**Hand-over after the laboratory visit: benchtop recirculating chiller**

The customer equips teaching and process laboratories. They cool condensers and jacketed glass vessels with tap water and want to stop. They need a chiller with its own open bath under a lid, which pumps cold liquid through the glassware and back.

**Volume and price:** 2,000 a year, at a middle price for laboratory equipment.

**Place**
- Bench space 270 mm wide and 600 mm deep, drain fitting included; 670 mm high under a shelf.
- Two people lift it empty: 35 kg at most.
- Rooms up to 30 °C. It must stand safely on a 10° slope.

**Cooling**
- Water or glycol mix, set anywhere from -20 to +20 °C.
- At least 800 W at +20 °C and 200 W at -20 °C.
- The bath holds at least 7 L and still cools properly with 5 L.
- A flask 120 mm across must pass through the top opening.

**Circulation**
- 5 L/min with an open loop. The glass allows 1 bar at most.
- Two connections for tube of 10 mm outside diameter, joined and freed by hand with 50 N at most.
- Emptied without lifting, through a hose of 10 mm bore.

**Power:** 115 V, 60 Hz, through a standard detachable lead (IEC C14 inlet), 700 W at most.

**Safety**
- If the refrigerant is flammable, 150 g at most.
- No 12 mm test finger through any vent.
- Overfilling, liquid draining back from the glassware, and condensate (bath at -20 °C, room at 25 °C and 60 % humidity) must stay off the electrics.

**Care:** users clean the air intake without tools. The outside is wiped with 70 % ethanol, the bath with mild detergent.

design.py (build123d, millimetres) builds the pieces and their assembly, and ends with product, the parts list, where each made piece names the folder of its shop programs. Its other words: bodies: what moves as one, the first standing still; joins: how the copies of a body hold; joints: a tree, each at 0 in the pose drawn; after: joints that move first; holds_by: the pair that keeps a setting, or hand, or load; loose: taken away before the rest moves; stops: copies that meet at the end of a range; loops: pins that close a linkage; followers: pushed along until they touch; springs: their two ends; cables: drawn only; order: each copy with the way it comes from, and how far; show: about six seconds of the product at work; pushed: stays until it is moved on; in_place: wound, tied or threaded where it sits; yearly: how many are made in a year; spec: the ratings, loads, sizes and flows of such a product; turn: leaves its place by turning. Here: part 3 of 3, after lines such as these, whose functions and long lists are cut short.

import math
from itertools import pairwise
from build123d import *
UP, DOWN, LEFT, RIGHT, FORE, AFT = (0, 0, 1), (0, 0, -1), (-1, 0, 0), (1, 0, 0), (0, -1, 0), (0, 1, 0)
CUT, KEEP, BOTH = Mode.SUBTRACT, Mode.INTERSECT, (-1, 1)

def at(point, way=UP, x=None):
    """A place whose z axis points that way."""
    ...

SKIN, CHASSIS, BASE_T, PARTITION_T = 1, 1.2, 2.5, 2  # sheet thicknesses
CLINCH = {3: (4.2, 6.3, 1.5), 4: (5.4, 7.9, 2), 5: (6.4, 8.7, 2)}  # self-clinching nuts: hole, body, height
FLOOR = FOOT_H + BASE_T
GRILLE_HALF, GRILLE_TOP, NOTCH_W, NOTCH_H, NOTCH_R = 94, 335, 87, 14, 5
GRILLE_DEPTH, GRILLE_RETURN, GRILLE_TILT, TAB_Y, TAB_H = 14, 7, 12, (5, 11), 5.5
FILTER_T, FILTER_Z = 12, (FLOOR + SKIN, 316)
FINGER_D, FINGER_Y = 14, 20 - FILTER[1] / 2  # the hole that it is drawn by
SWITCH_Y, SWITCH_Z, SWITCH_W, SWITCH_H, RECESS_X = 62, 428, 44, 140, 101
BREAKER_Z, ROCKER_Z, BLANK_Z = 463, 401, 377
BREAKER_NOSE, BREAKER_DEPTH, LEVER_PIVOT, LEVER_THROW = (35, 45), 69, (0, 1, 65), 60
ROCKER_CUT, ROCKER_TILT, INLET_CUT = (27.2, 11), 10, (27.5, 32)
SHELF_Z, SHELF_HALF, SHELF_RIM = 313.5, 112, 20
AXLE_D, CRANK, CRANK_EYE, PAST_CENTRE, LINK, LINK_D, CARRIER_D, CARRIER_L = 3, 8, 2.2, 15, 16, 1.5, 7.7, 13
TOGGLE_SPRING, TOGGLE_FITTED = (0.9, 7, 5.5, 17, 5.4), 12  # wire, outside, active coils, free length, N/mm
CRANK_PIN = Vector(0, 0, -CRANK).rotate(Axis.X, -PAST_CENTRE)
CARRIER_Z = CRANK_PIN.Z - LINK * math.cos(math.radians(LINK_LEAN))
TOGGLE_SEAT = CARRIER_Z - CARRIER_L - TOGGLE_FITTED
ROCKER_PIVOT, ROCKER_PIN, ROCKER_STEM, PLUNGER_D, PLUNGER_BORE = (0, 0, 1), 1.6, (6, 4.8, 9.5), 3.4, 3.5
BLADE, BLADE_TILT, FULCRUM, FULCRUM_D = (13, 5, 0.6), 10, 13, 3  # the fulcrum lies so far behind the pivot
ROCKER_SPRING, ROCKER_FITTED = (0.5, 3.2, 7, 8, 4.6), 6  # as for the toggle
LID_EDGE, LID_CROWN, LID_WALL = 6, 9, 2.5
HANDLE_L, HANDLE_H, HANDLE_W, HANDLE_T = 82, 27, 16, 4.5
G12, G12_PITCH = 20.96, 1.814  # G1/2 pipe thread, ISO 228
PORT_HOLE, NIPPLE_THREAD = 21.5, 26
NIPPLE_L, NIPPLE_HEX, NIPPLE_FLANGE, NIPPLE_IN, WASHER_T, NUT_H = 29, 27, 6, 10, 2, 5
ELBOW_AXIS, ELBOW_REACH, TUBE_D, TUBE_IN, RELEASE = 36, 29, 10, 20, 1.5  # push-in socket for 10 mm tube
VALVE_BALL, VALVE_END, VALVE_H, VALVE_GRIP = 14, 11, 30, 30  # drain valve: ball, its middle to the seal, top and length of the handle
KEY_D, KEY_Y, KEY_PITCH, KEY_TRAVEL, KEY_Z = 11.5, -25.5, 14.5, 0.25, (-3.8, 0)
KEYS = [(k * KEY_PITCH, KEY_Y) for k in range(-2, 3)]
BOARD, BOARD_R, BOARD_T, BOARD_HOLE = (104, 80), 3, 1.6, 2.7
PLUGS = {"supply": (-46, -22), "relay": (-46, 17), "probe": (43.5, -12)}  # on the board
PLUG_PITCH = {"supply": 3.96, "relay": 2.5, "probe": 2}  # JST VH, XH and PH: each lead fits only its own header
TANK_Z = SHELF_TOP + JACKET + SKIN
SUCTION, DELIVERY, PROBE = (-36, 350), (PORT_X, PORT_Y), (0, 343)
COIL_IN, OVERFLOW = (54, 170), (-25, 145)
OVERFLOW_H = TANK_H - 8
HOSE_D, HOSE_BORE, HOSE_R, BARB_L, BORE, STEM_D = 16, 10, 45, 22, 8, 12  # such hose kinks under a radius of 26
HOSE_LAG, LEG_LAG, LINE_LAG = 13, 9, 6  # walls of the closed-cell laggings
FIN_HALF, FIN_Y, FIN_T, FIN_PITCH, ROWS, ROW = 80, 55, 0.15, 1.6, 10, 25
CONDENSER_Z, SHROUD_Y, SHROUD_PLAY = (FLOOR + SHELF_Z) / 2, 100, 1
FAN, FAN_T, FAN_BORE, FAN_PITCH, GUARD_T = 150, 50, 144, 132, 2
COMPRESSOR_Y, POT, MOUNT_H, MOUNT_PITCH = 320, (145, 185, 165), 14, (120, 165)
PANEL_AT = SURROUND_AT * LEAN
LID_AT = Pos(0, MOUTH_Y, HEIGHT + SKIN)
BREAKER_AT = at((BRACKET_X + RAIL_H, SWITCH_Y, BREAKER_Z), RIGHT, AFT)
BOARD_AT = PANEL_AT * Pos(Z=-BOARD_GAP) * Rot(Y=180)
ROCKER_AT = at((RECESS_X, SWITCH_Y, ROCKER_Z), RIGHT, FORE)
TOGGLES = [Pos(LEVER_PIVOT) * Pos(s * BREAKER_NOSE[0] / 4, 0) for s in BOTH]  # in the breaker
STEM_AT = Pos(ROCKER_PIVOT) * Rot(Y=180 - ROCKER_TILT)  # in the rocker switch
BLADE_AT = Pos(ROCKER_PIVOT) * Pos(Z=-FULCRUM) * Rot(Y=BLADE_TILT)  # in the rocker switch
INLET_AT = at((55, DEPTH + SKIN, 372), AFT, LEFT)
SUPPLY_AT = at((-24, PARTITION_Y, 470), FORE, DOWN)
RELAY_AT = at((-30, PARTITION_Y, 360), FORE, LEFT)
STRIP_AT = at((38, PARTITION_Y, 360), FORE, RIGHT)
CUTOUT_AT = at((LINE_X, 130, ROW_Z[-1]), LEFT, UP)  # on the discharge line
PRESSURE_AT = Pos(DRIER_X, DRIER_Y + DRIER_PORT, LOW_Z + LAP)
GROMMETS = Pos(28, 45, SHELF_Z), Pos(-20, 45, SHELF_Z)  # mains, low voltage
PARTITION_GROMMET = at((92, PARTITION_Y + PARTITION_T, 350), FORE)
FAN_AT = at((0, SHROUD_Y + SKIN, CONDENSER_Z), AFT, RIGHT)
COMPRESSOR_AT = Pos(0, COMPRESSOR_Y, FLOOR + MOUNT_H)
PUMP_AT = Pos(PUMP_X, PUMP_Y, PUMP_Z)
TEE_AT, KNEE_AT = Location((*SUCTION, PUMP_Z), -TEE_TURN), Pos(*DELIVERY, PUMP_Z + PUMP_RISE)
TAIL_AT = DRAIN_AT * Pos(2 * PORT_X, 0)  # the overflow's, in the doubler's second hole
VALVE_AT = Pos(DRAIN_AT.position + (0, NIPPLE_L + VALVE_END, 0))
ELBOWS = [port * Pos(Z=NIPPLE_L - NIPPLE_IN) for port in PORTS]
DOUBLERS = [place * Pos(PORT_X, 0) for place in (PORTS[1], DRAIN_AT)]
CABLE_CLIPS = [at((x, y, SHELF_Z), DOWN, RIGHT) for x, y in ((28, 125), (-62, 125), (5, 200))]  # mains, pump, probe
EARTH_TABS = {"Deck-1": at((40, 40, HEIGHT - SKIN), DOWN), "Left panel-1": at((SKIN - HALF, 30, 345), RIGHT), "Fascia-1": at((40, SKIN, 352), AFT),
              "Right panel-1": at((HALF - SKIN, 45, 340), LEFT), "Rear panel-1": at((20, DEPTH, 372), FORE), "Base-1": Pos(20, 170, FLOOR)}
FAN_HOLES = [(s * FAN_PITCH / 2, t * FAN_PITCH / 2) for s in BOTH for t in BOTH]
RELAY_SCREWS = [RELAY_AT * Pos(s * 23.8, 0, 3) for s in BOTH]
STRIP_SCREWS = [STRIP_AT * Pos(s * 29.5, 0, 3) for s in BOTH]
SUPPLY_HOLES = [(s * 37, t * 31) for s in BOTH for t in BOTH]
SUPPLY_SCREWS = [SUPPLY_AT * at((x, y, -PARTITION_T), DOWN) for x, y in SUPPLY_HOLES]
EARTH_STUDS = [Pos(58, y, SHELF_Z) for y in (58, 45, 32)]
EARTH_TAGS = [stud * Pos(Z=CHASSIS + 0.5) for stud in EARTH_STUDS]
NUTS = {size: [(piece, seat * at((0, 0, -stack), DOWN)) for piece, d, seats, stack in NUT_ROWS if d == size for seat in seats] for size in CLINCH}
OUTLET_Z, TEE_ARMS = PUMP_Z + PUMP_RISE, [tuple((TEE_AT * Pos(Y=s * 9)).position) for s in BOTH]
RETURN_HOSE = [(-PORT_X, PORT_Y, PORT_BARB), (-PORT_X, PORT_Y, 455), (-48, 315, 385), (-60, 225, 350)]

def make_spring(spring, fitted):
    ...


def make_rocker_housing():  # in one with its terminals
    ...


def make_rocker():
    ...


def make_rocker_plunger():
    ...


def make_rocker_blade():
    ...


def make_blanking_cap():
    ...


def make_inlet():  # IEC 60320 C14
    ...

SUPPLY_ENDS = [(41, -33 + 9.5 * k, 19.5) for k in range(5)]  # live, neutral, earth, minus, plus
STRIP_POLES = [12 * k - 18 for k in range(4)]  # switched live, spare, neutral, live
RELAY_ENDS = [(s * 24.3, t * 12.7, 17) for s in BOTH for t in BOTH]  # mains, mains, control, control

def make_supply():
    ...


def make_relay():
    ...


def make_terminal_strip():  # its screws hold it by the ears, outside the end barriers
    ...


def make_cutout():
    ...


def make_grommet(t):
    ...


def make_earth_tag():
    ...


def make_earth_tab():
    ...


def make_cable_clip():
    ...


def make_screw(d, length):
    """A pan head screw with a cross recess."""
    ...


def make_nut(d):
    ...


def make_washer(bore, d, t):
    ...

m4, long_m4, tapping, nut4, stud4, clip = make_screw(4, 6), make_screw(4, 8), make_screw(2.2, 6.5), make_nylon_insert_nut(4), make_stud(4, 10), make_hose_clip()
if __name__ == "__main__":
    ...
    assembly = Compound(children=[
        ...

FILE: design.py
        *[BREAKER_AT * toggle * Pos(Z=TOGGLE_SEAT) * make_spring(TOGGLE_SPRING, TOGGLE_FITTED) for toggle in TOGGLES],  # Breaker spring
        ROCKER_AT * make_rocker_housing(),  # Pump switch-1
        ROCKER_AT * make_rocker(),  # Pump switch rocker-1
        ROCKER_AT * STEM_AT * make_spring(ROCKER_SPRING, ROCKER_FITTED),  # Pump switch spring-1
        ROCKER_AT * STEM_AT * make_rocker_plunger(),  # Pump switch plunger-1
        ROCKER_AT * BLADE_AT * make_rocker_blade(),  # Pump switch blade-1
        at((RECESS_X, SWITCH_Y, BLANK_Z), RIGHT, AFT) * make_blanking_cap(),  # Blanking cap-1
        INLET_AT * make_inlet(),  # Mains inlet-1
        SUPPLY_AT * make_supply(),  # Power supply-1
        *[place * make_screw(3, 4) for place in SUPPLY_SCREWS],  # Supply screw
        RELAY_AT * make_relay(),  # Relay-1
        *[place * long_m4 for place in RELAY_SCREWS],  # Relay screw
        STRIP_AT * make_terminal_strip(),  # Terminal strip-1
        *[place * long_m4 for place in STRIP_SCREWS],  # Strip screw
        CUTOUT_AT * make_cutout(),  # Thermal cut-out-1
        *[place * make_grommet(CHASSIS) for place in GROMMETS],  # Cable grommet
        PARTITION_GROMMET * make_grommet(PARTITION_T),  # Partition grommet-1
        *[place * make_cable_clip() for place in CABLE_CLIPS],  # Cable clip
        *[place * stud4 for place in EARTH_STUDS],  # Earth stud
        *[place * Pos(Z=CHASSIS) * make_washer(4.3, 8, 0.5) for place in EARTH_STUDS],  # Earth washer
        *[place * make_earth_tag() for place in EARTH_TAGS],  # Earth tag
        *[place * Pos(Z=0.8) * make_nut(4) for place in EARTH_TAGS],  # Earth nut
        *[place * make_earth_tab() for place in EARTH_TABS.values()],  # Earth tab
    ])


# ---------------------------------------------------------------- product
def spot(place, x=0, y=0, z=0):
    return tuple((place * Pos(x, y, z)).position)


def copies(name, last, first=1):
    return [f"{name}-{k}" for k in range(first, last + 1)]


def made(name, material, finish, **more):
    return {name: {"folder": name.lower().replace(" ", "_"), "material": material, "finish": finish, **more}}


def unit(name, material, finish, grams, **more):
    return {"bought": name, "material": material, "finish": finish, "grams": grams, **more}


def thread(male, d, pitch, z0, z1, x=0, y=0):
    return {"male": male, "d": d, "pitch": pitch, "from": [x, y, z0], "to": [x, y, z1]}


def put(names, way=UP, travel=60):
    return {"put": [names] if isinstance(names, str) else names, "from": way, "travel": travel}


def dressed(piece):
    """A sheet, and then what is pressed into it or welded on it."""
    return [put(piece), *(put(name, tuple(Plane(place).z_dir), 10) for name, host, place in CLINCHED + WELDED_ON if host == piece)]


def wire(colour, *points, d=2.2):
    ways = [Vector(b) - a for a, b in zip(points[:1] + points, points[1:] + points[-1:])]
    return {"d": d, "finish": f"{colour} plastic", "through": [["cabinet", p, tuple(way.normalized())] for p, way in zip(points, ways)]}


def harness():
    def lead(place, point, out):  # a terminal, and the wire just off it
        return spot(place, *point), spot(place, *(Vector(point) + out))

    def through(k, grommet):
        return [spot(grommet * Rot(Z=60 * k), 4, 0, z) for z in (9, -6)]

    def down(k, grommet=GROMMETS[0]):  # through the shelf, and aft over the condenser
        (x, y, z), under = through(k, grommet)
        return (x, y, z + 12), (x, y, z), under, (x, y + 14, SHELF_Z - 13), (x, SHROUD_Y, SHELF_Z - 10)

    def side(k):  # from the rear panel along the jacket and through the partition
        z = 358 - 4 * k
        return (98, 406, z), (111, 372, z), (111, 250, z), (111, 130, z), (102, 106, z), *through(k, PARTITION_GROMMET)[::-1]

    def clipped(k, clip):
        x, y, z = spot(CABLE_CLIPS[clip] * Pos(Z=8) * Rot(Y=60 * k), 2.6)
        return (x, y - 6, z), (x, y + 6, z)

    def covered(k):  # up into the compressor's terminal cover, to a flag receptacle
        x, y = k - 1, -POT[1] / 2 - 35
        return [spot(COMPRESSOR_AT, *p) for p in ((4 * x, y - 18, 40), (2 * x, y - 4, 32), (2 * x, y, 44), (10 * x, y + 2, 75), (10 * x, y + 4, 90.4))]

    inlet = [lead(INLET_AT, (x, y, -28), (0, -16, 0)) for x, y in ((-7, 3), (7, 3), (0, 7))]  # flag receptacles turn the leads aside
    feed, fed = ([lead(BREAKER_AT, (s * 8.75, t * 38, 22), (0, t * 16, 0)) for s in BOTH] for t in BOTH)
    over, under = ([lead(STRIP_AT, (x, t * 6.5, 11), (0, t * 14, 4)) for x in STRIP_POLES] for t in (1, -1))
    supply = [lead(SUPPLY_AT, p, (10, 0, 8)) for p in SUPPLY_ENDS]
    relay = [lead(RELAY_AT, p, (0, 0, 14)) for p in RELAY_ENDS]
    plug = {name: [lead(BOARD_AT, (x + PLUG_PITCH[name] * k, y, BOARD_T), (0, 0, 18)) for k in range(2)] for name, (x, y) in PLUGS.items()}
    rocker = [lead(ROCKER_AT, (x, 0, -24), (0, 0, -8)) for x in (-5, 5)]
    cutout = [lead(CUTOUT_AT, (0, y, 18), (0, 0, 8)) for y in (-4, 4)]
    pressure = [lead(PRESSURE_AT, (-13, y, 46), (-8, 0, 0)) for y in (3, -3)]
    fan = [lead(FAN_AT, (x, -FAN / 2 - 7, FAN_T - 2.75), (0, -14, 0)) for x in (-3, 3)]
    pump = [lead(PUMP_AT, (x, -95, 15.4), (0, -10, 4)) for x in (-4, 4)]
    probe = [((PROBE[0] + x, PROBE[1], TANK_Z - 19), (PROBE[0] + x, PROBE[1], SHELF_Z - 16), (x, 320, 294)) for x in (-1.2, 1.2)]
    earth, *bonds = [lead(tag, (18, 0, 2.25), (8, 0, 6)) for tag in EARTH_TAGS]
    tabs = [lead(tab, (0, 0, 10), (0, 0, 8))[::-1] for tab in EARTH_TABS.values()]
    to_tabs = [((60, 30, 360), (60, 30, 500)), ((60, 24, 342), (-60, 24, 342)), ((70, 28, 340),), (),
               (*side(3)[::-1], (60, 412, 346)), ((60, 45, 338), *down(5), *clipped(5, 0), (26, 162, 270))]
    live, neutral, green = "brown", "blue", "green"
    return [
        *(wire(colour, *inlet[k], *side(k), (72, 74, 380), *feed[k][::-1]) for k, colour in enumerate((live, neutral))),
        wire(green, *inlet[2], *side(2), *earth[::-1]),
        *(wire(colour, *fed[k], (52 - 8 * k, 85, 512), (52 - 8 * k, 85, 410), *over[3 - k][::-1]) for k, colour in enumerate((live, neutral))),
        wire(live, *over[3], (20, 58, 400), *supply[0][::-1]),
        wire(neutral, *over[2], (16, 62, 404), *supply[1][::-1]),
        wire(green, *supply[2], (10, 50, 380), (70, 52, 344), *earth[::-1]),
        *(wire(green, *bonds[k < 3], *way, *tab) for k, (way, tab) in enumerate(zip(to_tabs, tabs))),  # each outer sheet has its own earth
        wire(live, *under[3], (30, 64, 340), *relay[1][::-1]),
        wire(live, *relay[0], (8, 62, 384), *over[0][::-1]),
        wire(live, *under[0], *down(0), *clipped(0, 0), (50, 140, 290), *cutout[0][::-1]),
        wire(live, *cutout[1], (80, 158, 252), (72, 162, 120), *pressure[0][::-1]),
        wire(live, *pressure[1], (40, 162, 78), *covered(0)),
        wire(neutral, *under[2], *down(1), *clipped(1, 0), (22, 162, 270), (8, 168, 130), *covered(1)),
        wire(green, *earth, (60, 52, 340), *down(2), *clipped(2, 0), (18, 162, 270), (12, 168, 130), *covered(2)),
        wire(live, *under[0], *down(3), *clipped(3, 0), *fan[0][::-1]),
        wire(neutral, *under[2], *down(4), *clipped(4, 0), *fan[1][::-1]),
        wire("red", *supply[4], (-10, 42, 400), (50, 40, 395), *rocker[0][::-1]),
        wire("red", *rocker[1], (50, 36, 380), *down(0, GROMMETS[1]), *clipped(3, 1), *pump[0][::-1]),
        wire("black", *supply[3], (-24, 40, 385), *down(1, GROMMETS[1]), *clipped(0, 1), *pump[1][::-1]),
        *(wire(colour, *supply[4 - k], *plug["supply"][k][::-1], d=1.6) for k, colour in enumerate(("red", "black"))),
        *(wire(colour, *relay[2 + k], (-50, 46, 400), *plug["relay"][k][::-1], d=1.6) for k, colour in enumerate(("red", "black"))),
        *(wire("white", *plug["probe"][k], (-30, 38, 375), *down(2 + k, GROMMETS[1]), (0, 140, 304), *clipped(3 * k, 2), *probe[k][::-1], d=1.4) for k in range(2)),
    ]


STEEL, ZINC, STAINLESS, WHITE, BLUE = "steel DC01", "galvanised steel DX51D", "stainless steel 304", "#f1f2f4 paint", "#0a96d8"
COMPRESSOR = "hermetic compressor R290, 115 V, 480 W, 1/2 hp, with start relay, overload protector, terminal cover and mounts"
AXIAL_FAN = "mains axial fan 150 x 150 x 50, 115 V, 30 W, 320 m3/h"
PUMP = "magnetic drive pump 24 V 30 W, 6 L/min, 0.8 bar, with rubber pad"
ELBOW = "push-in elbow G1/2 female, 10 mm tube, swivelling, 10 bar"
VALVE = "mini ball valve G1/2 female to 10 mm hose tail, T handle, PTFE seats, EPDM seal, 15 bar"
P_CLIP = "rubber-lined steel P-clip for 20 mm, band 12 x 0.8, for M5"
COIL_SPRING = "compression spring (wire {}, outside {}, {} active coils, free length {}, {} N/mm)"
BREAKER = f"miniature circuit breaker switch, 2-pole, C 10 A, for 35 mm rail, each toggle on a {COIL_SPRING.format(*TOGGLE_SPRING)}"
ROCKER = f"rectangular rocker switch 30 x 14, cut-out 27.2 x 11, 1-pole, 16 A, 5 N, with {COIL_SPRING.format(*ROCKER_SPRING)}"
BONDED_SEAL = "stainless bonded seal with EPDM lip, 6.7 x 11 x 1"
TACTILE = "tactile switch 6 x 6 x 7.3, through-hole, square head, 2.6 N"
HOSES = {"Down hose": 9, "Suction hose": 11, "Drain hose": 12, "Delivery hose": 20, "Up hose": 6, "Riser hose": 27, "Return hose": 35, "Overflow hose": 60}  # grams
SCREWS = {  # the machine screws are driven with thread lock
    **dict.fromkeys(("Base screw", "Rear screw", "Fascia screw", "Shelf screw", "Condenser screw", "Shroud screw", "Rail screw"), "ISO7045 M4x6"),
    **dict.fromkeys(("Fan screw", "Relay screw", "Strip screw"), "ISO7045 M4x8"), "Foot screw": "ISO7045 M5x8", "P-clip screw": "ISO7045 M5x8",
    "Deck screw": "ISO7045 M3x5", "Supply screw": "ISO7045 M3x4", "Surround screw": "TAPPING 2.2x6.5", "Board screw": "TAPPING 2.2x6.5", "Handle screw": "TAPPING 2.2x9.5",
    "Pump stud": "STUD M4x15", "Partition stud": "STUD M4x10", "Earth stud": "STUD M4x10", "Compressor stud": "STUD M6x35",
    "Pump nut": "ISO10511 M4", "Partition nut": "ISO10511 M4", "Compressor nut": "ISO7040 M6", "Probe nut": "ISO7040 M6", "Earth nut": "ISO4032 M4",
    **{f"Clinch nut M{d}": f"CLINCH M{d}" for d in CLINCH}}
CLINCHED = [(f"Clinch nut M{d}-{k}", piece, place) for d, nuts in NUTS.items() for k, (piece, place) in enumerate(nuts, 1)]
WELDED_ON = [*((f"Earth tab-{k}", piece, place) for k, (piece, place) in enumerate(EARTH_TABS.items(), 1)),
             *((f"Doubler-{k}", piece, place * Rot(X=180)) for k, (piece, place) in enumerate(zip(("Deck-1", "Rear panel-1"), DOUBLERS), 1))]
WET_SCREWS = ("Deck screw", "Handle screw", "Probe nut")
CLIPPED = ["Down hose", "Down hose", "Suction hose", "Suction hose", "Drain hose", "Drain hose", "Delivery hose", "Delivery hose", "Up hose", "Up hose",
           "Riser hose", "Return hose", "Riser hose", "Overflow hose", "Overflow hose"]
BARBED = ["Suction spigot-1", "Tee-1", "Tee-1", "Pump-1", "Tee-1", "Nipple-3", "Pump-1", "Hose elbow-1", "Hose elbow-1", "Delivery spigot-1",
          "Delivery spigot-1", "Nipple-2", "Nipple-1", "Standpipe-1", "Overflow tail-1"]
TOWARD = tuple(Plane(PANEL_AT).z_dir)  # out of the control panel
AWAY = tuple(-v for v in TOWARD)
OUTLET = spot(ELBOWS[0], 0, ELBOW_REACH - 2, ELBOW_AXIS)
TEE_WAYS = [tuple((Vector(arm) - TEE_AT.position).normalized()) for arm in TEE_ARMS]
ELBOW_NAMES = "outlet", "inlet"
USUAL = "usual values for such a bought unit, not measured"

product = {
    "name": "Benchtop recirculating chiller, 8 L",
    "yearly": 2000,
    "pieces": {
        **{k: v for material, finish, names in (
            (STEEL, WHITE, ("Base", "Right panel", "Left panel", "Rear panel", "Grille", "Switch box")),
            (STEEL, f"{BLUE} paint", ("Fascia",)),
            (ZINC, "zinc steel", ("Shelf", "Partition", "End plate", "Shroud")),
            (STAINLESS, "stainless steel", ("Deck", "Doubler", "Mouth frame", "Tank wall", "Tank floor", "Coil hanger", "Coil boss", "Suction spigot", "Delivery spigot", "Standpipe", "Overflow tail", "Evaporator")),
            ("copper", "copper", ("Return bend", "Discharge line", "Liquid line", "Tail pipe", "Suction line", "Capillary", "Capillary sleeve")),
            ("aluminium 1050-H14", "aluminium", ("Fin pack",)),
            ("PP", "#1c1c1e plastic", ("Lid", "Handle")),
            ("ABS", "#1c1c1e plastic", ("Port plate",)),
            ("PET", "clear", ("Overlay",)),
            ("ABS V0", f"{BLUE} plastic", ("Surround", "Key")),
            ("ABS V0", "white plastic", ("Control panel",)),
            ("foam", "black foam", ("Filter", "Tank gasket", "Jacket", "Baffle")),
            ("FR4", "green", ("Board",))) for name in names for k, v in made(name, material, finish).items()},
        **made("Hairpin", "copper", "copper", set=True),
        **made("Nipple", STAINLESS, "stainless steel", threads=[thread(True, G12, G12_PITCH, NIPPLE_L, NIPPLE_L - NIPPLE_THREAD)]),
        **{name: {"bought": size, **({"material": STAINLESS, "finish": "stainless steel"} if name in WET_SCREWS else {})} for name, size in SCREWS.items()},
        **{name: unit("silicone hose 10 x 16", "silicone", "#e4e8ea plastic", grams) for name, grams in HOSES.items()},
        "Foot": unit("screw-on rubber bumper foot, 25 across, 14 high, with steel washer, for M5", "rubber", "black rubber", 6),
        "Grille magnet": unit("pot magnet 8 x 14 with M4 stud, 15 N", "steel", "nickel", 6, threads=[thread(True, 4, 0.7, 0, -7)]),
        "Port washer": unit("sealing washer 21.2 x 32 x 2, PTFE", "PTFE", "white plastic", 2),
        "Lock nut": unit("round lock nut G1/2, 30 across flats, 5 high", STAINLESS, "stainless steel", 18, threads=[thread(False, G12, G12_PITCH, 0, NUT_H)]),
        "Elbow stud": unit(ELBOW, "stainless steel 316", "stainless steel", 42, threads=[thread(False, G12, G12_PITCH, 0, NIPPLE_IN)]),
        "Elbow body": unit(ELBOW, "stainless steel 316", "stainless steel", 38),
        "Elbow collar": unit(ELBOW, "stainless steel 316", "stainless steel", 5),
        "Elbow seal": unit(ELBOW, "rubber EPDM", "black rubber", 1),
        "Drain valve": unit(VALVE, "stainless steel 316", "stainless steel", 75, threads=[
            {"male": False, "d": G12, "pitch": G12_PITCH, "from": [0, -VALVE_END - NIPPLE_IN, 0], "to": [0, -VALVE_END, 0]}]),
        "Valve handle": unit(VALVE, "stainless steel 316", "stainless steel", 24),
        "Valve seal": unit(VALVE, "rubber EPDM", "black rubber", 1),
        "Display": unit("backlit segment LCD display module 72 x 51, 3-wire, 3.3 V", "glass", "#6f8fee plastic", 32),
        "Key switch": unit(TACTILE, "pa6", "black plastic", 0.25),
        "Key switch button": unit(TACTILE, "pom", "grey plastic", 0.05),
        "Strainer": unit("mesh strainer 28 x 8", STAINLESS, "stainless steel", 2),
        "Probe": unit("Pt100 temperature sensor 3 x 30, M6", STAINLESS, "stainless steel", 9, threads=[thread(True, 6, 1, 0, -14)]),
        "Probe seal ring": unit(BONDED_SEAL, STAINLESS, "stainless steel", 0.3),
        "Probe seal lip": unit(BONDED_SEAL, "rubber EPDM", "black rubber", 0.03),
        "Pump": unit(PUMP, "PPS-GF40", "black plastic", 620),
        "Pump pad": unit(PUMP, "rubber EPDM", "black rubber", 14),
        "Tee": unit("barbed tee for 10 mm hose", "PP", "white plastic", 6),
        "Hose elbow": unit("barbed elbow for 10 mm hose", "PP", "white plastic", 5),
        "Hose clip": unit("worm drive hose clip 12-20, band 9", STAINLESS, "stainless steel", 12),
        "Fan frame": unit(AXIAL_FAN, "die-cast aluminium", "black paint", 620, threads=[thread(False, 4, 0.7, z, z + 5, x, y) for z in (0, FAN_T - 5) for x, y in FAN_HOLES]),
        "Fan rotor": unit(AXIAL_FAN, "steel hub with pa6 blades", "dark grey plastic", 280),
        "Fan guard": unit("wire finger guard for a 150 fan", "steel", "nickel", 55),
        "Compressor": unit(COMPRESSOR, "mild steel S235", "black paint", 9500),
        "Terminal cover": unit(COMPRESSOR, "PC V0", "black plastic", 24),
        "Compressor washer": unit("large or penny washer ISO7093 M6, 18 x 1.6, zinc steel", "mild steel", "zinc steel", 2.8),
        "Compressor grommet": unit(COMPRESSOR, "rubber NR", "black rubber", 7),
        "Grommet sleeve": unit(COMPRESSOR, "zinc steel", "zinc steel", 3),
        "Drier": unit("spun copper filter drier 16 x 110, 6.5 to 2, with service port", "copper", "copper", 30),
        "Pressure switch": unit("sealed high-pressure switch, brazed in, opens at 26 bar, manual reset, 250 V 10 A, potted leads", "copper", "black plastic", 35),
        "Accumulator": unit("spun copper suction accumulator 35 x 134, 0.09 L, for 9.5 tube", "copper", "copper", 85),
        "P-clip": unit(P_CLIP, "zinc steel", "zinc steel", 7.7, flexible=True),
        "P-clip liner": unit(P_CLIP, "rubber EPDM", "black rubber", 2.1),
        **{name: unit(f"slit closed-cell foam pipe insulation, wall {wall}", "foam", "black foam", grams) for name, wall, grams in (
            ("Lagging", LINE_LAG, 8), ("Tail lagging", LEG_LAG, 17), ("Inlet lagging", LEG_LAG, 3), ("Hose lagging", HOSE_LAG, 40))},
        "Breaker rail": unit("top-hat rail 35 x 7.5, 40 long", "zinc steel", "zinc steel", 14),
        "Breaker": unit(BREAKER, "pa6", "#dcdde0 plastic", 240),
        "Breaker lever": unit(BREAKER, "pa6", "black plastic", 4),
        "Breaker link": unit(BREAKER, "stainless spring steel 301", "stainless steel", 0.4),
        "Breaker carrier": unit(BREAKER, "PBT-GF30 V0", "grey plastic", 0.8),
        "Breaker spring": unit(BREAKER, "spring steel", "steel", 0.7),
        "Pump switch": unit(ROCKER, "pa66", "white plastic", 5),
        "Pump switch rocker": unit(ROCKER, "pc", f"{BLUE} plastic", 1),
        "Pump switch spring": unit(ROCKER, "spring steel", "steel", 0.12),
        "Pump switch plunger": unit(ROCKER, "pa66", "white plastic", 0.07),
        "Pump switch blade": unit(ROCKER, "brass C260", "silver", 0.7),
        "Blanking cap": unit("blanking cap for a 9-pin D-sub cut-out", "LDPE", "#aab2ba plastic", 1),
        "Mains inlet": unit("fused mains inlet IEC 60320 C14, 250 V 10 A, snap-in", "pa66", "black plastic", 14),
        "Power supply": unit("enclosed power supply 24 V 50 W, 2.2 A, 99 x 82 x 30", "aluminium", "aluminium", 230, threads=[thread(False, 3, 0.5, 0, 2.6, x, y) for x, y in SUPPLY_HOLES]),
        "Relay": unit("solid state relay 25 A, 24 to 380 V AC, control 3 to 32 V DC", "white plastic, potted", "white plastic", 100),
        "Terminal strip": unit("barrier terminal strip with fixing ears, 4 poles, pitch 12, 600 V, 25 A", "PC V0", "black plastic", 38),
        "Thermal cut-out": unit("clip-on thermal cut-out (sealed snap disc thermostat) 110 C, normally closed, 250 V 10 A, potted leads", "phenolic", "black plastic", 6),
        "Cable grommet": unit("rubber grommet for a 20 mm hole, 20 x 15, 1.2 mm panel", "rubber", "black rubber", 2),
        "Partition grommet": unit("open rubber grommet 26 x 15, for a 20 mm hole in 2 mm sheet", "rubber", "black rubber", 2),
        "Cable clip": unit("self-adhesive cable clip for a 9 mm bundle", "pa66", "white plastic", 1),
        "Earth tab": unit("weld-on earth tab 6.3 x 0.8", "mild steel S235", "nickel", 1),
        "Earth washer": unit("toothed lock washer DIN 6798 A 4.3", "spring steel", "zinc steel", 0.1),
        "Earth tag": unit("earth ring terminal for M4, crimped, 6 mm2", "copper", "tin", 2),
    },
    "bodies": {
        "cabinet": ["Base-1"],
        "lid": ["Lid-1", "Handle-1", *copies("Handle screw", 2)],
        "grille": ["Grille-1"], "filter": ["Filter-1"], "fan": ["Fan rotor-1"], "valve": ["Valve handle-1"],
        "lever": ["Breaker lever-1"], "rocker": ["Pump switch rocker-1", "Pump switch spring-1"], "plunger": ["Pump switch plunger-1"], "blade": ["Pump switch blade-1"],
        **{f"{part} {k}": [f"Breaker {part}-{k}"] for k in (1, 2) for part in ("link", "carrier")},
        **{f"{name} {part}": [f"Elbow {piece}-{k}"] for k, name in enumerate(ELBOW_NAMES, 1) for part, piece in (("elbow", "body"), ("collar", "collar"))},
        **{f"key {k}": [f"Key-{k}", f"Key switch button-{k}"] for k in range(1, 6)},
    },
    "joins": [
        ["Switch box-1", "Right panel-1", "weld"], ["Mouth frame-1", "Deck-1", "weld"], *[[name, piece, "weld"] for name, piece, _ in WELDED_ON],  # spot welds
        *[[name, piece, "press"] for name, piece, _ in CLINCHED],  # nuts and studs are clinched: the sheet flows into their undercut
        ["Tank wall-1", "Tank wall-2", "weld"],  # the tank is TIG welded
        *[[name, "Tank floor-1", "weld"] for name in (*copies("Tank wall", 2), *copies("Coil boss", 2), "Suction spigot-1", "Delivery spigot-1", "Standpipe-1")],
        *[[f"Nipple-{k}", f"Doubler-{plate}", "weld"] for k, plate in ((1, 1), (2, 1), (3, 2))],  # so that no spanner turns them
        ["Overflow tail-1", "Doubler-2", "weld"],
        *[[f"Coil hanger-{k}", f"Tank wall-{k}", "weld"] for k in (1, 2)],
        *[[a, b, "solder"] for a, b in (  # torch brazed with silver alloy
            ("Evaporator-1", "Coil boss-1"), ("Evaporator-1", "Coil boss-2"), ("Pressure switch-1", "Drier-1"),
            *pairwise(("Evaporator-1", "Tail pipe-1", "Accumulator-1", "Suction line-1", "Compressor-1", "Discharge line-1", f"Hairpin-{ROWS}")),
            *pairwise(("Hairpin-1", "Liquid line-1", "Drier-1", "Capillary-1", "Capillary sleeve-1", "Evaporator-1")),
            *((f"Return bend-{k}", f"Hairpin-{k + step}") for k in range(1, ROWS) for step in (0, 1)))],
        *[[name, "Fin pack-1", "press"] for name in copies("Hairpin", ROWS)],  # expanded into fins and end plates
        *[[f"Hairpin-{k}", plate, "crimp"] for k in range(1, ROWS + 1) for plate in copies("End plate", 2)],
        *[[name, "Base-1", "press"] for name in copies("Compressor stud", 4)],
        *[[name, "Shelf-1", "press"] for name in (*copies("Pump stud", 4), *copies("Partition stud", 2), *copies("Earth stud", 3))],
        *[[f"Key-{k}", f"Key switch button-{k}", "press"] for k in range(1, 6)],
        *[[name, "Board-1", "solder"] for name in ("Display-1", *copies("Key switch", 5))],  # by their pins, which are not drawn
        *[[f"Hose clip-{k}", f"{hose}-1", "clamp"] for k, hose in enumerate(CLIPPED, 1)],
        *[[f"{hose}-1", barbed, "press"] for hose, barbed in zip(CLIPPED, BARBED)],
        ["P-clip liner-1", "Capillary-1", "clamp"], ["P-clip liner-2", "Lagging-1", "clamp"],
        ["Overlay-1", "Control panel-1", "glue"], ["Control panel-1", "Surround-1", "glue"], ["Jacket-1", "Shelf-1", "glue"], ["Tank floor-1", "Jacket-1", "glue"],
        ["Tank gasket-1", "Deck-1", "glue"], ["Lagging-1", "Suction line-1", "glue"], ["Strainer-1", "Tank floor-1", "rests"],
        *[[name, "Shelf-1", "glue"] for name in ("Baffle-1", "Hose lagging-1", "Tail lagging-1", "Inlet lagging-1", *copies("Cable clip", 3))],
        ["Pump switch-1", "Switch box-1", "snap"], ["Mains inlet-1", "Rear panel-1", "snap"], *[[name, "Shelf-1", "snap"] for name in copies("Cable grommet", 2)],
        ["Blanking cap-1", "Switch box-1", "snap"], ["Breaker-1", "Breaker rail-1", "snap"],
        ["Partition grommet-1", "Partition-1", "snap"], ["Thermal cut-out-1", "Discharge line-1", "snap"],
    ],
    "joints": [
        {"name": "lid", "type": "slide", "on": "cabinet", "moves": "lid", "at": spot(LID_AT), "axis": UP, "range": [0, 80], "loose": True},
        {"name": "grille", "type": "hinge", "on": "cabinet", "moves": "grille", "at": [0, 0, FLOOR], "axis": RIGHT, "range": [0, GRILLE_TILT],
         "holds_by": "hand"},  # it has no pin: it rocks on its lower edge, with two tabs in the base, and lifts out once tipped
        {"name": "filter", "type": "slide", "on": "grille", "moves": "filter", "at": [0, SKIN, FILTER_Z[1]], "axis": UP, "range": [0, GRILLE_TOP - FILTER_Z[0]],
         "loose": True, "after": {"grille": GRILLE_TILT}},
        {"name": "fan", "type": "hinge", "on": "cabinet", "moves": "fan", "at": spot(FAN_AT), "axis": AFT},
        {"name": "breaker", "type": "hinge", "on": "cabinet", "moves": "lever", "at": spot(BREAKER_AT, *LEVER_PIVOT), "axis": AFT, "range": [0, LEVER_THROW],
         "holds_by": ["Breaker-1", "Breaker lever-1"]},
        *[joint for k, toggle in enumerate(TOGGLES, 1) for joint in (
            {"name": f"link {k}", "type": "hinge", "on": "lever", "moves": f"link {k}", "at": spot(BREAKER_AT * toggle, *CRANK_PIN), "axis": AFT},
            {"name": f"carrier {k}", "type": "slide", "on": "cabinet", "moves": f"carrier {k}", "at": spot(BREAKER_AT * toggle, z=CARRIER_Z), "axis": RIGHT, "range": [-0.5, 3]})],
        {"name": "pump switch", "type": "hinge", "on": "cabinet", "moves": "rocker", "at": spot(ROCKER_AT, *ROCKER_PIVOT), "axis": DOWN, "range": [0, 2 * ROCKER_TILT],
         "holds_by": ["Pump switch-1", "Pump switch rocker-1"]},
        {"name": "blade", "type": "hinge", "on": "cabinet", "moves": "blade", "at": spot(ROCKER_AT * BLADE_AT), "axis": UP, "range": [0, 2 * BLADE_TILT]},
        {"name": "plunger", "type": "slide", "on": "rocker", "moves": "plunger", "at": spot(ROCKER_AT * STEM_AT, z=ROCKER_FITTED), "axis": tuple(Plane(ROCKER_AT * STEM_AT).z_dir), "range": [-1, 0]},
        {"name": "drain valve", "type": "hinge", "on": "cabinet", "moves": "valve", "at": spot(VALVE_AT), "axis": UP, "range": [0, 90], "holds_by": ["Drain valve-1", "Valve handle-1"]},
        *[joint for k, name in enumerate(ELBOW_NAMES) for joint in (
            {"name": f"{name} swivel", "type": "hinge", "on": "cabinet", "moves": f"{name} elbow", "at": spot(ELBOWS[k]), "axis": UP,
             "holds_by": [f"Elbow stud-{k + 1}", f"Elbow body-{k + 1}"]},
            {"name": f"{name} release", "type": "slide", "on": f"{name} elbow", "moves": f"{name} collar", "at": spot(ELBOWS[k], 0, ELBOW_REACH, ELBOW_AXIS),
             "axis": FORE, "range": [0, RELEASE]})],
        *[{"name": f"key {k}", "type": "slide", "on": "cabinet", "moves": f"key {k}", "at": spot(PANEL_AT, *p), "axis": AWAY, "range": [0, KEY_TRAVEL]} for k, p in enumerate(KEYS, 1)],
    ],
    "stops": [*({"joint": "breaker", "at": end, "between": ["Breaker lever-1", "Breaker-1"]} for end in (0, LEVER_THROW)),
              *({"joint": "pump switch", "at": end, "between": ["Pump switch rocker-1", "Pump switch-1"]} for end in (0, 2 * ROCKER_TILT)),
              {"joint": "grille", "at": 0, "between": ["Grille-1", "Grille magnet-1"]},
              {"joint": "grille", "at": GRILLE_TILT, "between": ["Grille-1", "Base-1"]}],  # tipped further, its tabs ride out and it comes away in the hand
    "loops": [{"between": [f"link {k}", f"carrier {k}"], "at": spot(BREAKER_AT * toggle, z=CARRIER_Z), "axis": AFT} for k, toggle in enumerate(TOGGLES, 1)],
    "followers": [{"joint": "blade", "between": ["Pump switch blade-1", "Pump switch rocker-1"], "pushed": True},
                  {"joint": "plunger", "between": ["Pump switch plunger-1", "Pump switch blade-1"], "toward": 1}],
    "springs": [*({"copy": f"Breaker spring-{k}", "from": ["cabinet", spot(BREAKER_AT * toggle, z=TOGGLE_SEAT)],
                   "to": [f"carrier {k}", spot(BREAKER_AT * toggle, z=TOGGLE_SEAT + TOGGLE_FITTED)]} for k, toggle in enumerate(TOGGLES, 1)),
                {"copy": "Pump switch spring-1", "from": ["rocker", spot(ROCKER_AT * STEM_AT)], "to": ["plunger", spot(ROCKER_AT * STEM_AT, z=ROCKER_FITTED)]}],
    "cables": harness(),  # without their plugs, ferrules and push-on sleeves
    "order": [
        *dressed("Base-1"), put(copies("Compressor stud", 4), DOWN), put(copies("Foot", 4), DOWN), put(copies("Foot screw", 4), DOWN),
        {"group": "condenser", "steps": [
            put("Fin pack-1"), {"group": "right end", "steps": dressed("End plate-1")}, put("@right end", RIGHT),
            {"group": "left end", "steps": dressed("End plate-2")}, put("@left end", LEFT), put(copies("Hairpin", ROWS), LEFT, 200), put(copies("Return bend", ROWS - 1), RIGHT),
            {"group": "fan", "steps": [put("Shroud-1"), put(["Fan frame-1", "Fan rotor-1"], AFT), put(copies("Fan screw", 4), FORE),
                                       put("Fan guard-1", AFT), put(copies("Fan screw", 8, 5), AFT)]},
            put("@fan", AFT), put(copies("Shroud screw", 4), AFT)]},
        put("@condenser"), put(copies("Condenser screw", 4), DOWN),
        put(["Compressor-1", "Terminal cover-1", *copies("Compressor grommet", 4), *copies("Grommet sleeve", 4)], UP, 300),
        *({"put": copies(name, k + 1, k), "path": [[0, 0, 20], [100 * s, 0, 0]]} for name in ("Compressor washer", "Compressor nut") for k, s in ((1, -1), (3, 1))),
        put(["Discharge line-1", "Liquid line-1"], RIGHT), {"put": ["Suction line-1"], "path": [[0, 11, 0], [-250, 0, 0]]},
        {"group": "drier", "steps": [put("Capillary-1"), put("Drier-1", FORE, 80), put("Pressure switch-1")]}, {"put": ["@drier"], "path": [[0, 11, 0], [0, 0, 30], [100, 0, 0]]},
        {"put": ["P-clip-1", "P-clip liner-1"], "in_place": "opened"}, put("P-clip screw-1"),
        {"group": "tank", "steps": [
            put("Tank floor-1"), put(["Delivery spigot-1", "Standpipe-1", *copies("Coil boss", 2)]), put("Suction spigot-1", DOWN),
            {"group": "rear wall", "steps": [put("Tank wall-1"), put("Coil hanger-1", FORE)]}, put("@rear wall"),
            {"group": "front wall", "steps": [put("Tank wall-2"), put("Coil hanger-2", AFT)]}, put("@front wall", FORE),
            put("Evaporator-1", UP, 320)]},
        {"group": "cold end", "steps": [  # its steel legs are brazed to copper on the bench, upside down, so that the heat rises away from the foam
            *dressed("Shelf-1"), put(copies("Pump stud", 4)), put([*copies("Partition stud", 2), *copies("Earth stud", 3)], DOWN), put("Jacket-1"), put("@tank", UP, 320),
            put(["Capillary sleeve-1", "Tail pipe-1"], DOWN), put("Accumulator-1", DOWN)]},
        put("@cold end", UP, 300), put(copies("Shelf screw", 4)),  # only capillary and suction line are brazed now, 85 and 260 under the shelf
        put("Baffle-1", FORE), put(copies("Cable clip", 3), DOWN, 15), put(copies("Cable grommet", 2)), put("Thermal cut-out-1", LEFT, 25),
        put(["Probe seal ring-1", "Probe seal lip-1"], UP, 220), put("Probe-1", UP, 220), put("Probe nut-1", DOWN, 35), put("Strainer-1", UP, 220),
        {"put": ["Lagging-1"], "in_place": "opened"}, {"put": ["P-clip-2", "P-clip liner-2"], "in_place": "opened"}, {"put": ["P-clip screw-2"], "path": [[0, 0, 30], [-200, 0, 0]]},
        {"put": ["Hose clip-14"], "path": [[0, 0, -25], [-120, 0, 0]]}, {"put": ["Overflow hose-1"], "in_place": "threaded"}, put("Hose clip-15", AFT),
        {"group": "pump", "steps": [
            put(["Pump-1", "Pump pad-1"]),
            {"group": "suction", "steps": [
                put("Tee-1"), put("Down hose-1"), put(copies("Hose clip", 2)), put("Hose clip-3", TEE_WAYS[0]), put("Suction hose-1", TEE_WAYS[0]), put("Hose clip-4", FORE),
                put("Hose clip-5", TEE_WAYS[1]), put("Drain hose-1", TEE_WAYS[1]), put("Hose clip-6", AFT)]}, put("@suction", AFT),
            {"group": "delivery", "steps": [
                put("Delivery hose-1"), put("Hose clip-7", LEFT), put("Hose clip-8", AFT), put("Hose elbow-1", AFT), put("Up hose-1"), put(copies("Hose clip", 10, 9))]}, put("@delivery", RIGHT)]},
        {"put": ["@pump"], "path": [[0, 0, -23], [-200, 0, 0]]}, {"put": copies("Pump nut", 2), "path": [[0, 0, -15], [-40, 0, 0]]}, put(copies("Pump nut", 4, 3), DOWN, 15),
        {"group": "electrics", "steps": [
            *dressed("Partition-1"), put(["Power supply-1", "Relay-1", "Terminal strip-1", "Partition grommet-1"], FORE), put(copies("Supply screw", 4), AFT),
            put([*copies("Relay screw", 2), *copies("Strip screw", 2)], FORE), put("Breaker rail-1", RIGHT), put(copies("Rail screw", 2), RIGHT)]},
        put(copies("Earth washer", 3)), put(copies("Earth tag", 3)), put(copies("Earth nut", 3)), put("@electrics", UP, 230), put(copies("Partition nut", 2), UP, 10),
        put(["Breaker-1", "Breaker lever-1", *copies("Breaker link", 2), *copies("Breaker carrier", 2), *copies("Breaker spring", 2)], RIGHT),

        {"group": "rear", "steps": [*dressed("Rear panel-1"), put(["Nipple-3", "Overflow tail-1"], FORE)]}, put("@rear", AFT), put(copies("Rear screw", 8, 7), AFT), put(copies("Base screw", 8, 7), DOWN), put("Mains inlet-1", AFT),
        put("Port washer-3", AFT), put("Lock nut-3", AFT), put(["Drain valve-1", "Valve handle-1", "Valve seal-1"], AFT),
        put("Inlet lagging-1", RIGHT, 30), {"put": ["Tail lagging-1"], "in_place": "opened"}, {"put": ["Hose lagging-1"], "in_place": "opened"},
        {"group": "controller", "steps": [
            put("Board-1"), put("Display-1", TOWARD), *(put([f"Key switch-{k}", f"Key switch button-{k}"], TOWARD) for k in range(1, 6)), put(copies("Key", 5), TOWARD)]},
        {"group": "fascia", "steps": [
            *dressed("Fascia-1"), put("Surround-1", FORE), put(copies("Surround screw", 4), AFT), put("Control panel-1", FORE),
            put("@controller", AWAY), put(copies("Board screw", 4), AWAY), put("Overlay-1", TOWARD)]},
        put("@fascia", FORE), put(copies("Grille magnet", 2), FORE),
        {"group": "right side", "steps": [
            *dressed("Right panel-1"), put("Switch box-1", LEFT),
            put(["Pump switch-1", *(f"Pump switch {part}-1" for part in ("rocker", "spring", "plunger", "blade"))], RIGHT), put("Blanking cap-1", RIGHT)]},
        put("@right side", RIGHT), {"group": "left side", "steps": dressed("Left panel-1")}, put("@left side", LEFT),
        put(copies("Base screw", 6), DOWN), put(copies("Rear screw", 6), AFT), put(copies("Fascia screw", 4), FORE),
        {"group": "deck", "steps": [
            *dressed("Deck-1"), put("Mouth frame-1"), put(copies("Nipple", 2), DOWN), put("Tank gasket-1", DOWN), put("Port plate-1"), put(copies("Port washer", 2)), put(copies("Lock nut", 2)),
            *(put([f"Elbow stud-{k}", f"Elbow body-{k}", f"Elbow collar-{k}", f"Elbow seal-{k}"]) for k in (1, 2)),
            {"group": "return", "steps": [put("Return hose-1"), put("Hose clip-12")]}, put("@return", DOWN),
            {"group": "riser", "steps": [put("Riser hose-1"), put("Hose clip-11", DOWN), put("Hose clip-13")]}, put("@riser", DOWN)]},
        put("@deck", UP, 220),  # the riser's foot is led on to its barb through the mouth, where its clip can be seen and reached
        put(copies("Deck screw", 2), LEFT), put(copies("Deck screw", 4, 3), RIGHT),
        {"group": "grille", "steps": [put("Grille-1"), put("Filter-1", UP, 320)]},
        {**put("@grille", (0, -0.2, 1), 12), "turn": {"at": [0, 0, FLOOR], "axis": RIGHT, "angle": GRILLE_TILT - 2}},
        {"group": "lid", "steps": [put("Lid-1"), put("Handle-1"), put(copies("Handle screw", 2), DOWN)]}, put("@lid"),
    ],
    "show": [
        {"move": {"outlet swivel": -60, "inlet swivel": 60}, "seconds": 0.8}, {"move": {"lid": 80}, "seconds": 0.8}, {"move": {"lid": 0}, "seconds": 0.8},
        {"move": {"key 5": KEY_TRAVEL}, "seconds": 0.2}, {"move": {"key 5": 0}, "seconds": 0.2}, {"light": True, "seconds": 0.3},
        {"move": {"pump switch": 2 * ROCKER_TILT}, "seconds": 0.3}, {"move": {"fan": -1800}, "seconds": 2, "steady": True},
        {"move": {"breaker": LEVER_THROW}, "seconds": 0.3}, {"light": False, "seconds": 0.1}, {"move": {"grille": GRILLE_TILT}, "seconds": 0.6},
    ],
    "spec": {
        "size": [237, 522, 601], "volts": 115, "watts": 600, "bar": 0.8, "range_c": [-20, 20],
        "mates": [["Nipple-1", "G1/2"]], "meets": ["water", "ethanol"],
        "wetted": [f"{name}-1" for name in (
            "Tank wall", "Tank floor", "Evaporator", "Coil boss", "Coil hanger", "Suction spigot", "Delivery spigot", "Strainer", "Probe", "Probe seal ring", "Probe seal lip",
            "Standpipe", "Overflow tail", "Tee", "Hose elbow", "Pump", *HOSES, "Nipple", "Elbow stud", "Elbow body", "Elbow seal", "Drain valve", "Valve handle", "Valve seal", "Lid")] + ["Hose clip-11"],
        "loads": [{"on": "Tank floor-1", "newtons": 85, "way": DOWN}, {"in": "Evaporator-1", "bar": 12}, {"in": "Hairpin-1", "bar": 29}, {"in": "Discharge line-1", "bar": 29}],
        "flows": [{"of": "water", "bar": 0.8, "in": [*SUCTION, TANK_Z - 20], "out": OUTLET, "bore": 7},
                  {"of": "water", "bar": 0, "in": spot(ELBOWS[1], 0, ELBOW_REACH - 2, ELBOW_AXIS), "out": tuple(Vector(RETURN_HOSE[-1]) * 0.95 + Vector(RETURN_HOSE[-2]) * 0.05), "bore": 7},
                  {"of": "water", "bar": 0.03, "in": [*SUCTION, TANK_Z - 20], "out": spot(VALVE_AT, y=28), "open": {"drain valve": 90}, "shut": {"drain valve": 0}, "bore": 7},
                  {"of": "water", "bar": 0, "in": [*OVERFLOW, TANK_Z + OVERFLOW_H - 3], "out": spot(TAIL_AT, z=BARB_L), "bore": 7}],
        "acts": [
            {"act": "push tube into elbow", "mate": "10 mm tube", "grip": "Elbow collar-1", "at": OUTLET, "hold": "Elbow body-1", "by": ["collet and O-ring of the bought elbow"],
             "curve": [[0, 0], [6, 12], [12, 30], [15, 15], [TUBE_IN, 35]], "source": USUAL},
            {"act": "aim elbow", "joint": "outlet swivel", "from": 0, "to": 90, "grip": "Elbow body-1", "at": spot(ELBOWS[0], 0, 22, ELBOW_AXIS), "hold": "Deck-1",
             "by": ["O-ring of the bought elbow"], "curve": [[0, 0], [2, 9], [6, 7], [90, 7]], "source": USUAL},
            {"act": "lift", "joint": "lid", "from": 0, "to": 30, "grip": "Handle-1", "at": spot(LID_AT, z=LID_CROWN + HANDLE_H - 2), "hold": "Deck-1", "by": [],
             "curve": [[0, 0.7], [30, 0.7]], "source": "worked"},
            {"act": "switch breaker on", "joint": "breaker", "from": LEVER_THROW, "to": 0, "grip": "Breaker lever-1", "at": spot(BREAKER_AT, 0, 8, 77), "hold": "Right panel-1",
             "by": copies("Breaker spring", 2), "curve": [[LEVER_THROW, 13], [45, 19], [30, 14], [PAST_CENTRE, 1.5], [0, -10]], "source": "worked"},
            {"act": "key press", "joint": "key 5", "from": 0, "to": KEY_TRAVEL, "grip": "Key-5", "at": spot(PANEL_AT, *KEYS[4]), "hold": "Fascia-1",
             "by": ["dome of the bought switch", "the overlay, through which it is pressed"], "curve": [[0, 0], [0.15, 3.5], [0.2, 2.7], [KEY_TRAVEL, 4.7]], "source": USUAL},
            {"act": "switch pump on", "joint": "pump switch", "from": 0, "to": 2 * ROCKER_TILT, "grip": "Pump switch rocker-1", "at": spot(ROCKER_AT, 9.5, 0, 6), "hold": "Right panel-1",
             "by": ["Pump switch spring-1", ["Pump switch plunger-1", "Pump switch blade-1"]], "curve": [[0, 5.3], [8, 4.3], [12, -0.9], [2 * ROCKER_TILT, -2.2]], "source": "worked"},
            {"act": "release tube", "joint": "outlet release", "from": 0, "to": RELEASE, "grip": "Elbow collar-1", "at": spot(ELBOWS[0], 7, ELBOW_REACH, ELBOW_AXIS), "hold": "Elbow body-1",
             "by": ["collet of the bought elbow"], "curve": [[0, 4], [RELEASE, 22]], "source": USUAL},
            {"act": "door", "joint": "grille", "from": 0, "to": GRILLE_TILT, "grip": "Grille-1", "at": [0, SKIN, GRILLE_TOP - NOTCH_H - 1], "hold": "Fascia-1",
             "by": copies("Grille magnet", 2), "curve": [[0, 30], [0.4, 6], [2, 0.2], [GRILLE_TILT, -0.5]], "source": "worked"},
            {"act": "draw filter", "joint": "filter", "from": 0, "to": GRILLE_TOP - FILTER_Z[0], "grip": "Filter-1", "hold": "Grille-1",
             "at": [0, FILTER_T - 2, sum(FILTER_Z) / 2 - FINGER_Y + FINGER_D / 2], "by": [], "curve": [[0, 1], [GRILLE_TOP - FILTER_Z[0], 1]], "source": "worked"},
            {"act": "open drain", "joint": "drain valve", "from": 0, "to": 90, "grip": "Valve handle-1", "at": spot(VALVE_AT, VALVE_GRIP / 2 - 2, 0, VALVE_H - 5), "hold": "Rear panel-1",
             "by": ["PTFE seats of the bought valve"], "curve": [[0, 0], [3, 400], [15, 280], [90, 280]], "source": USUAL},
        ],
    },
}
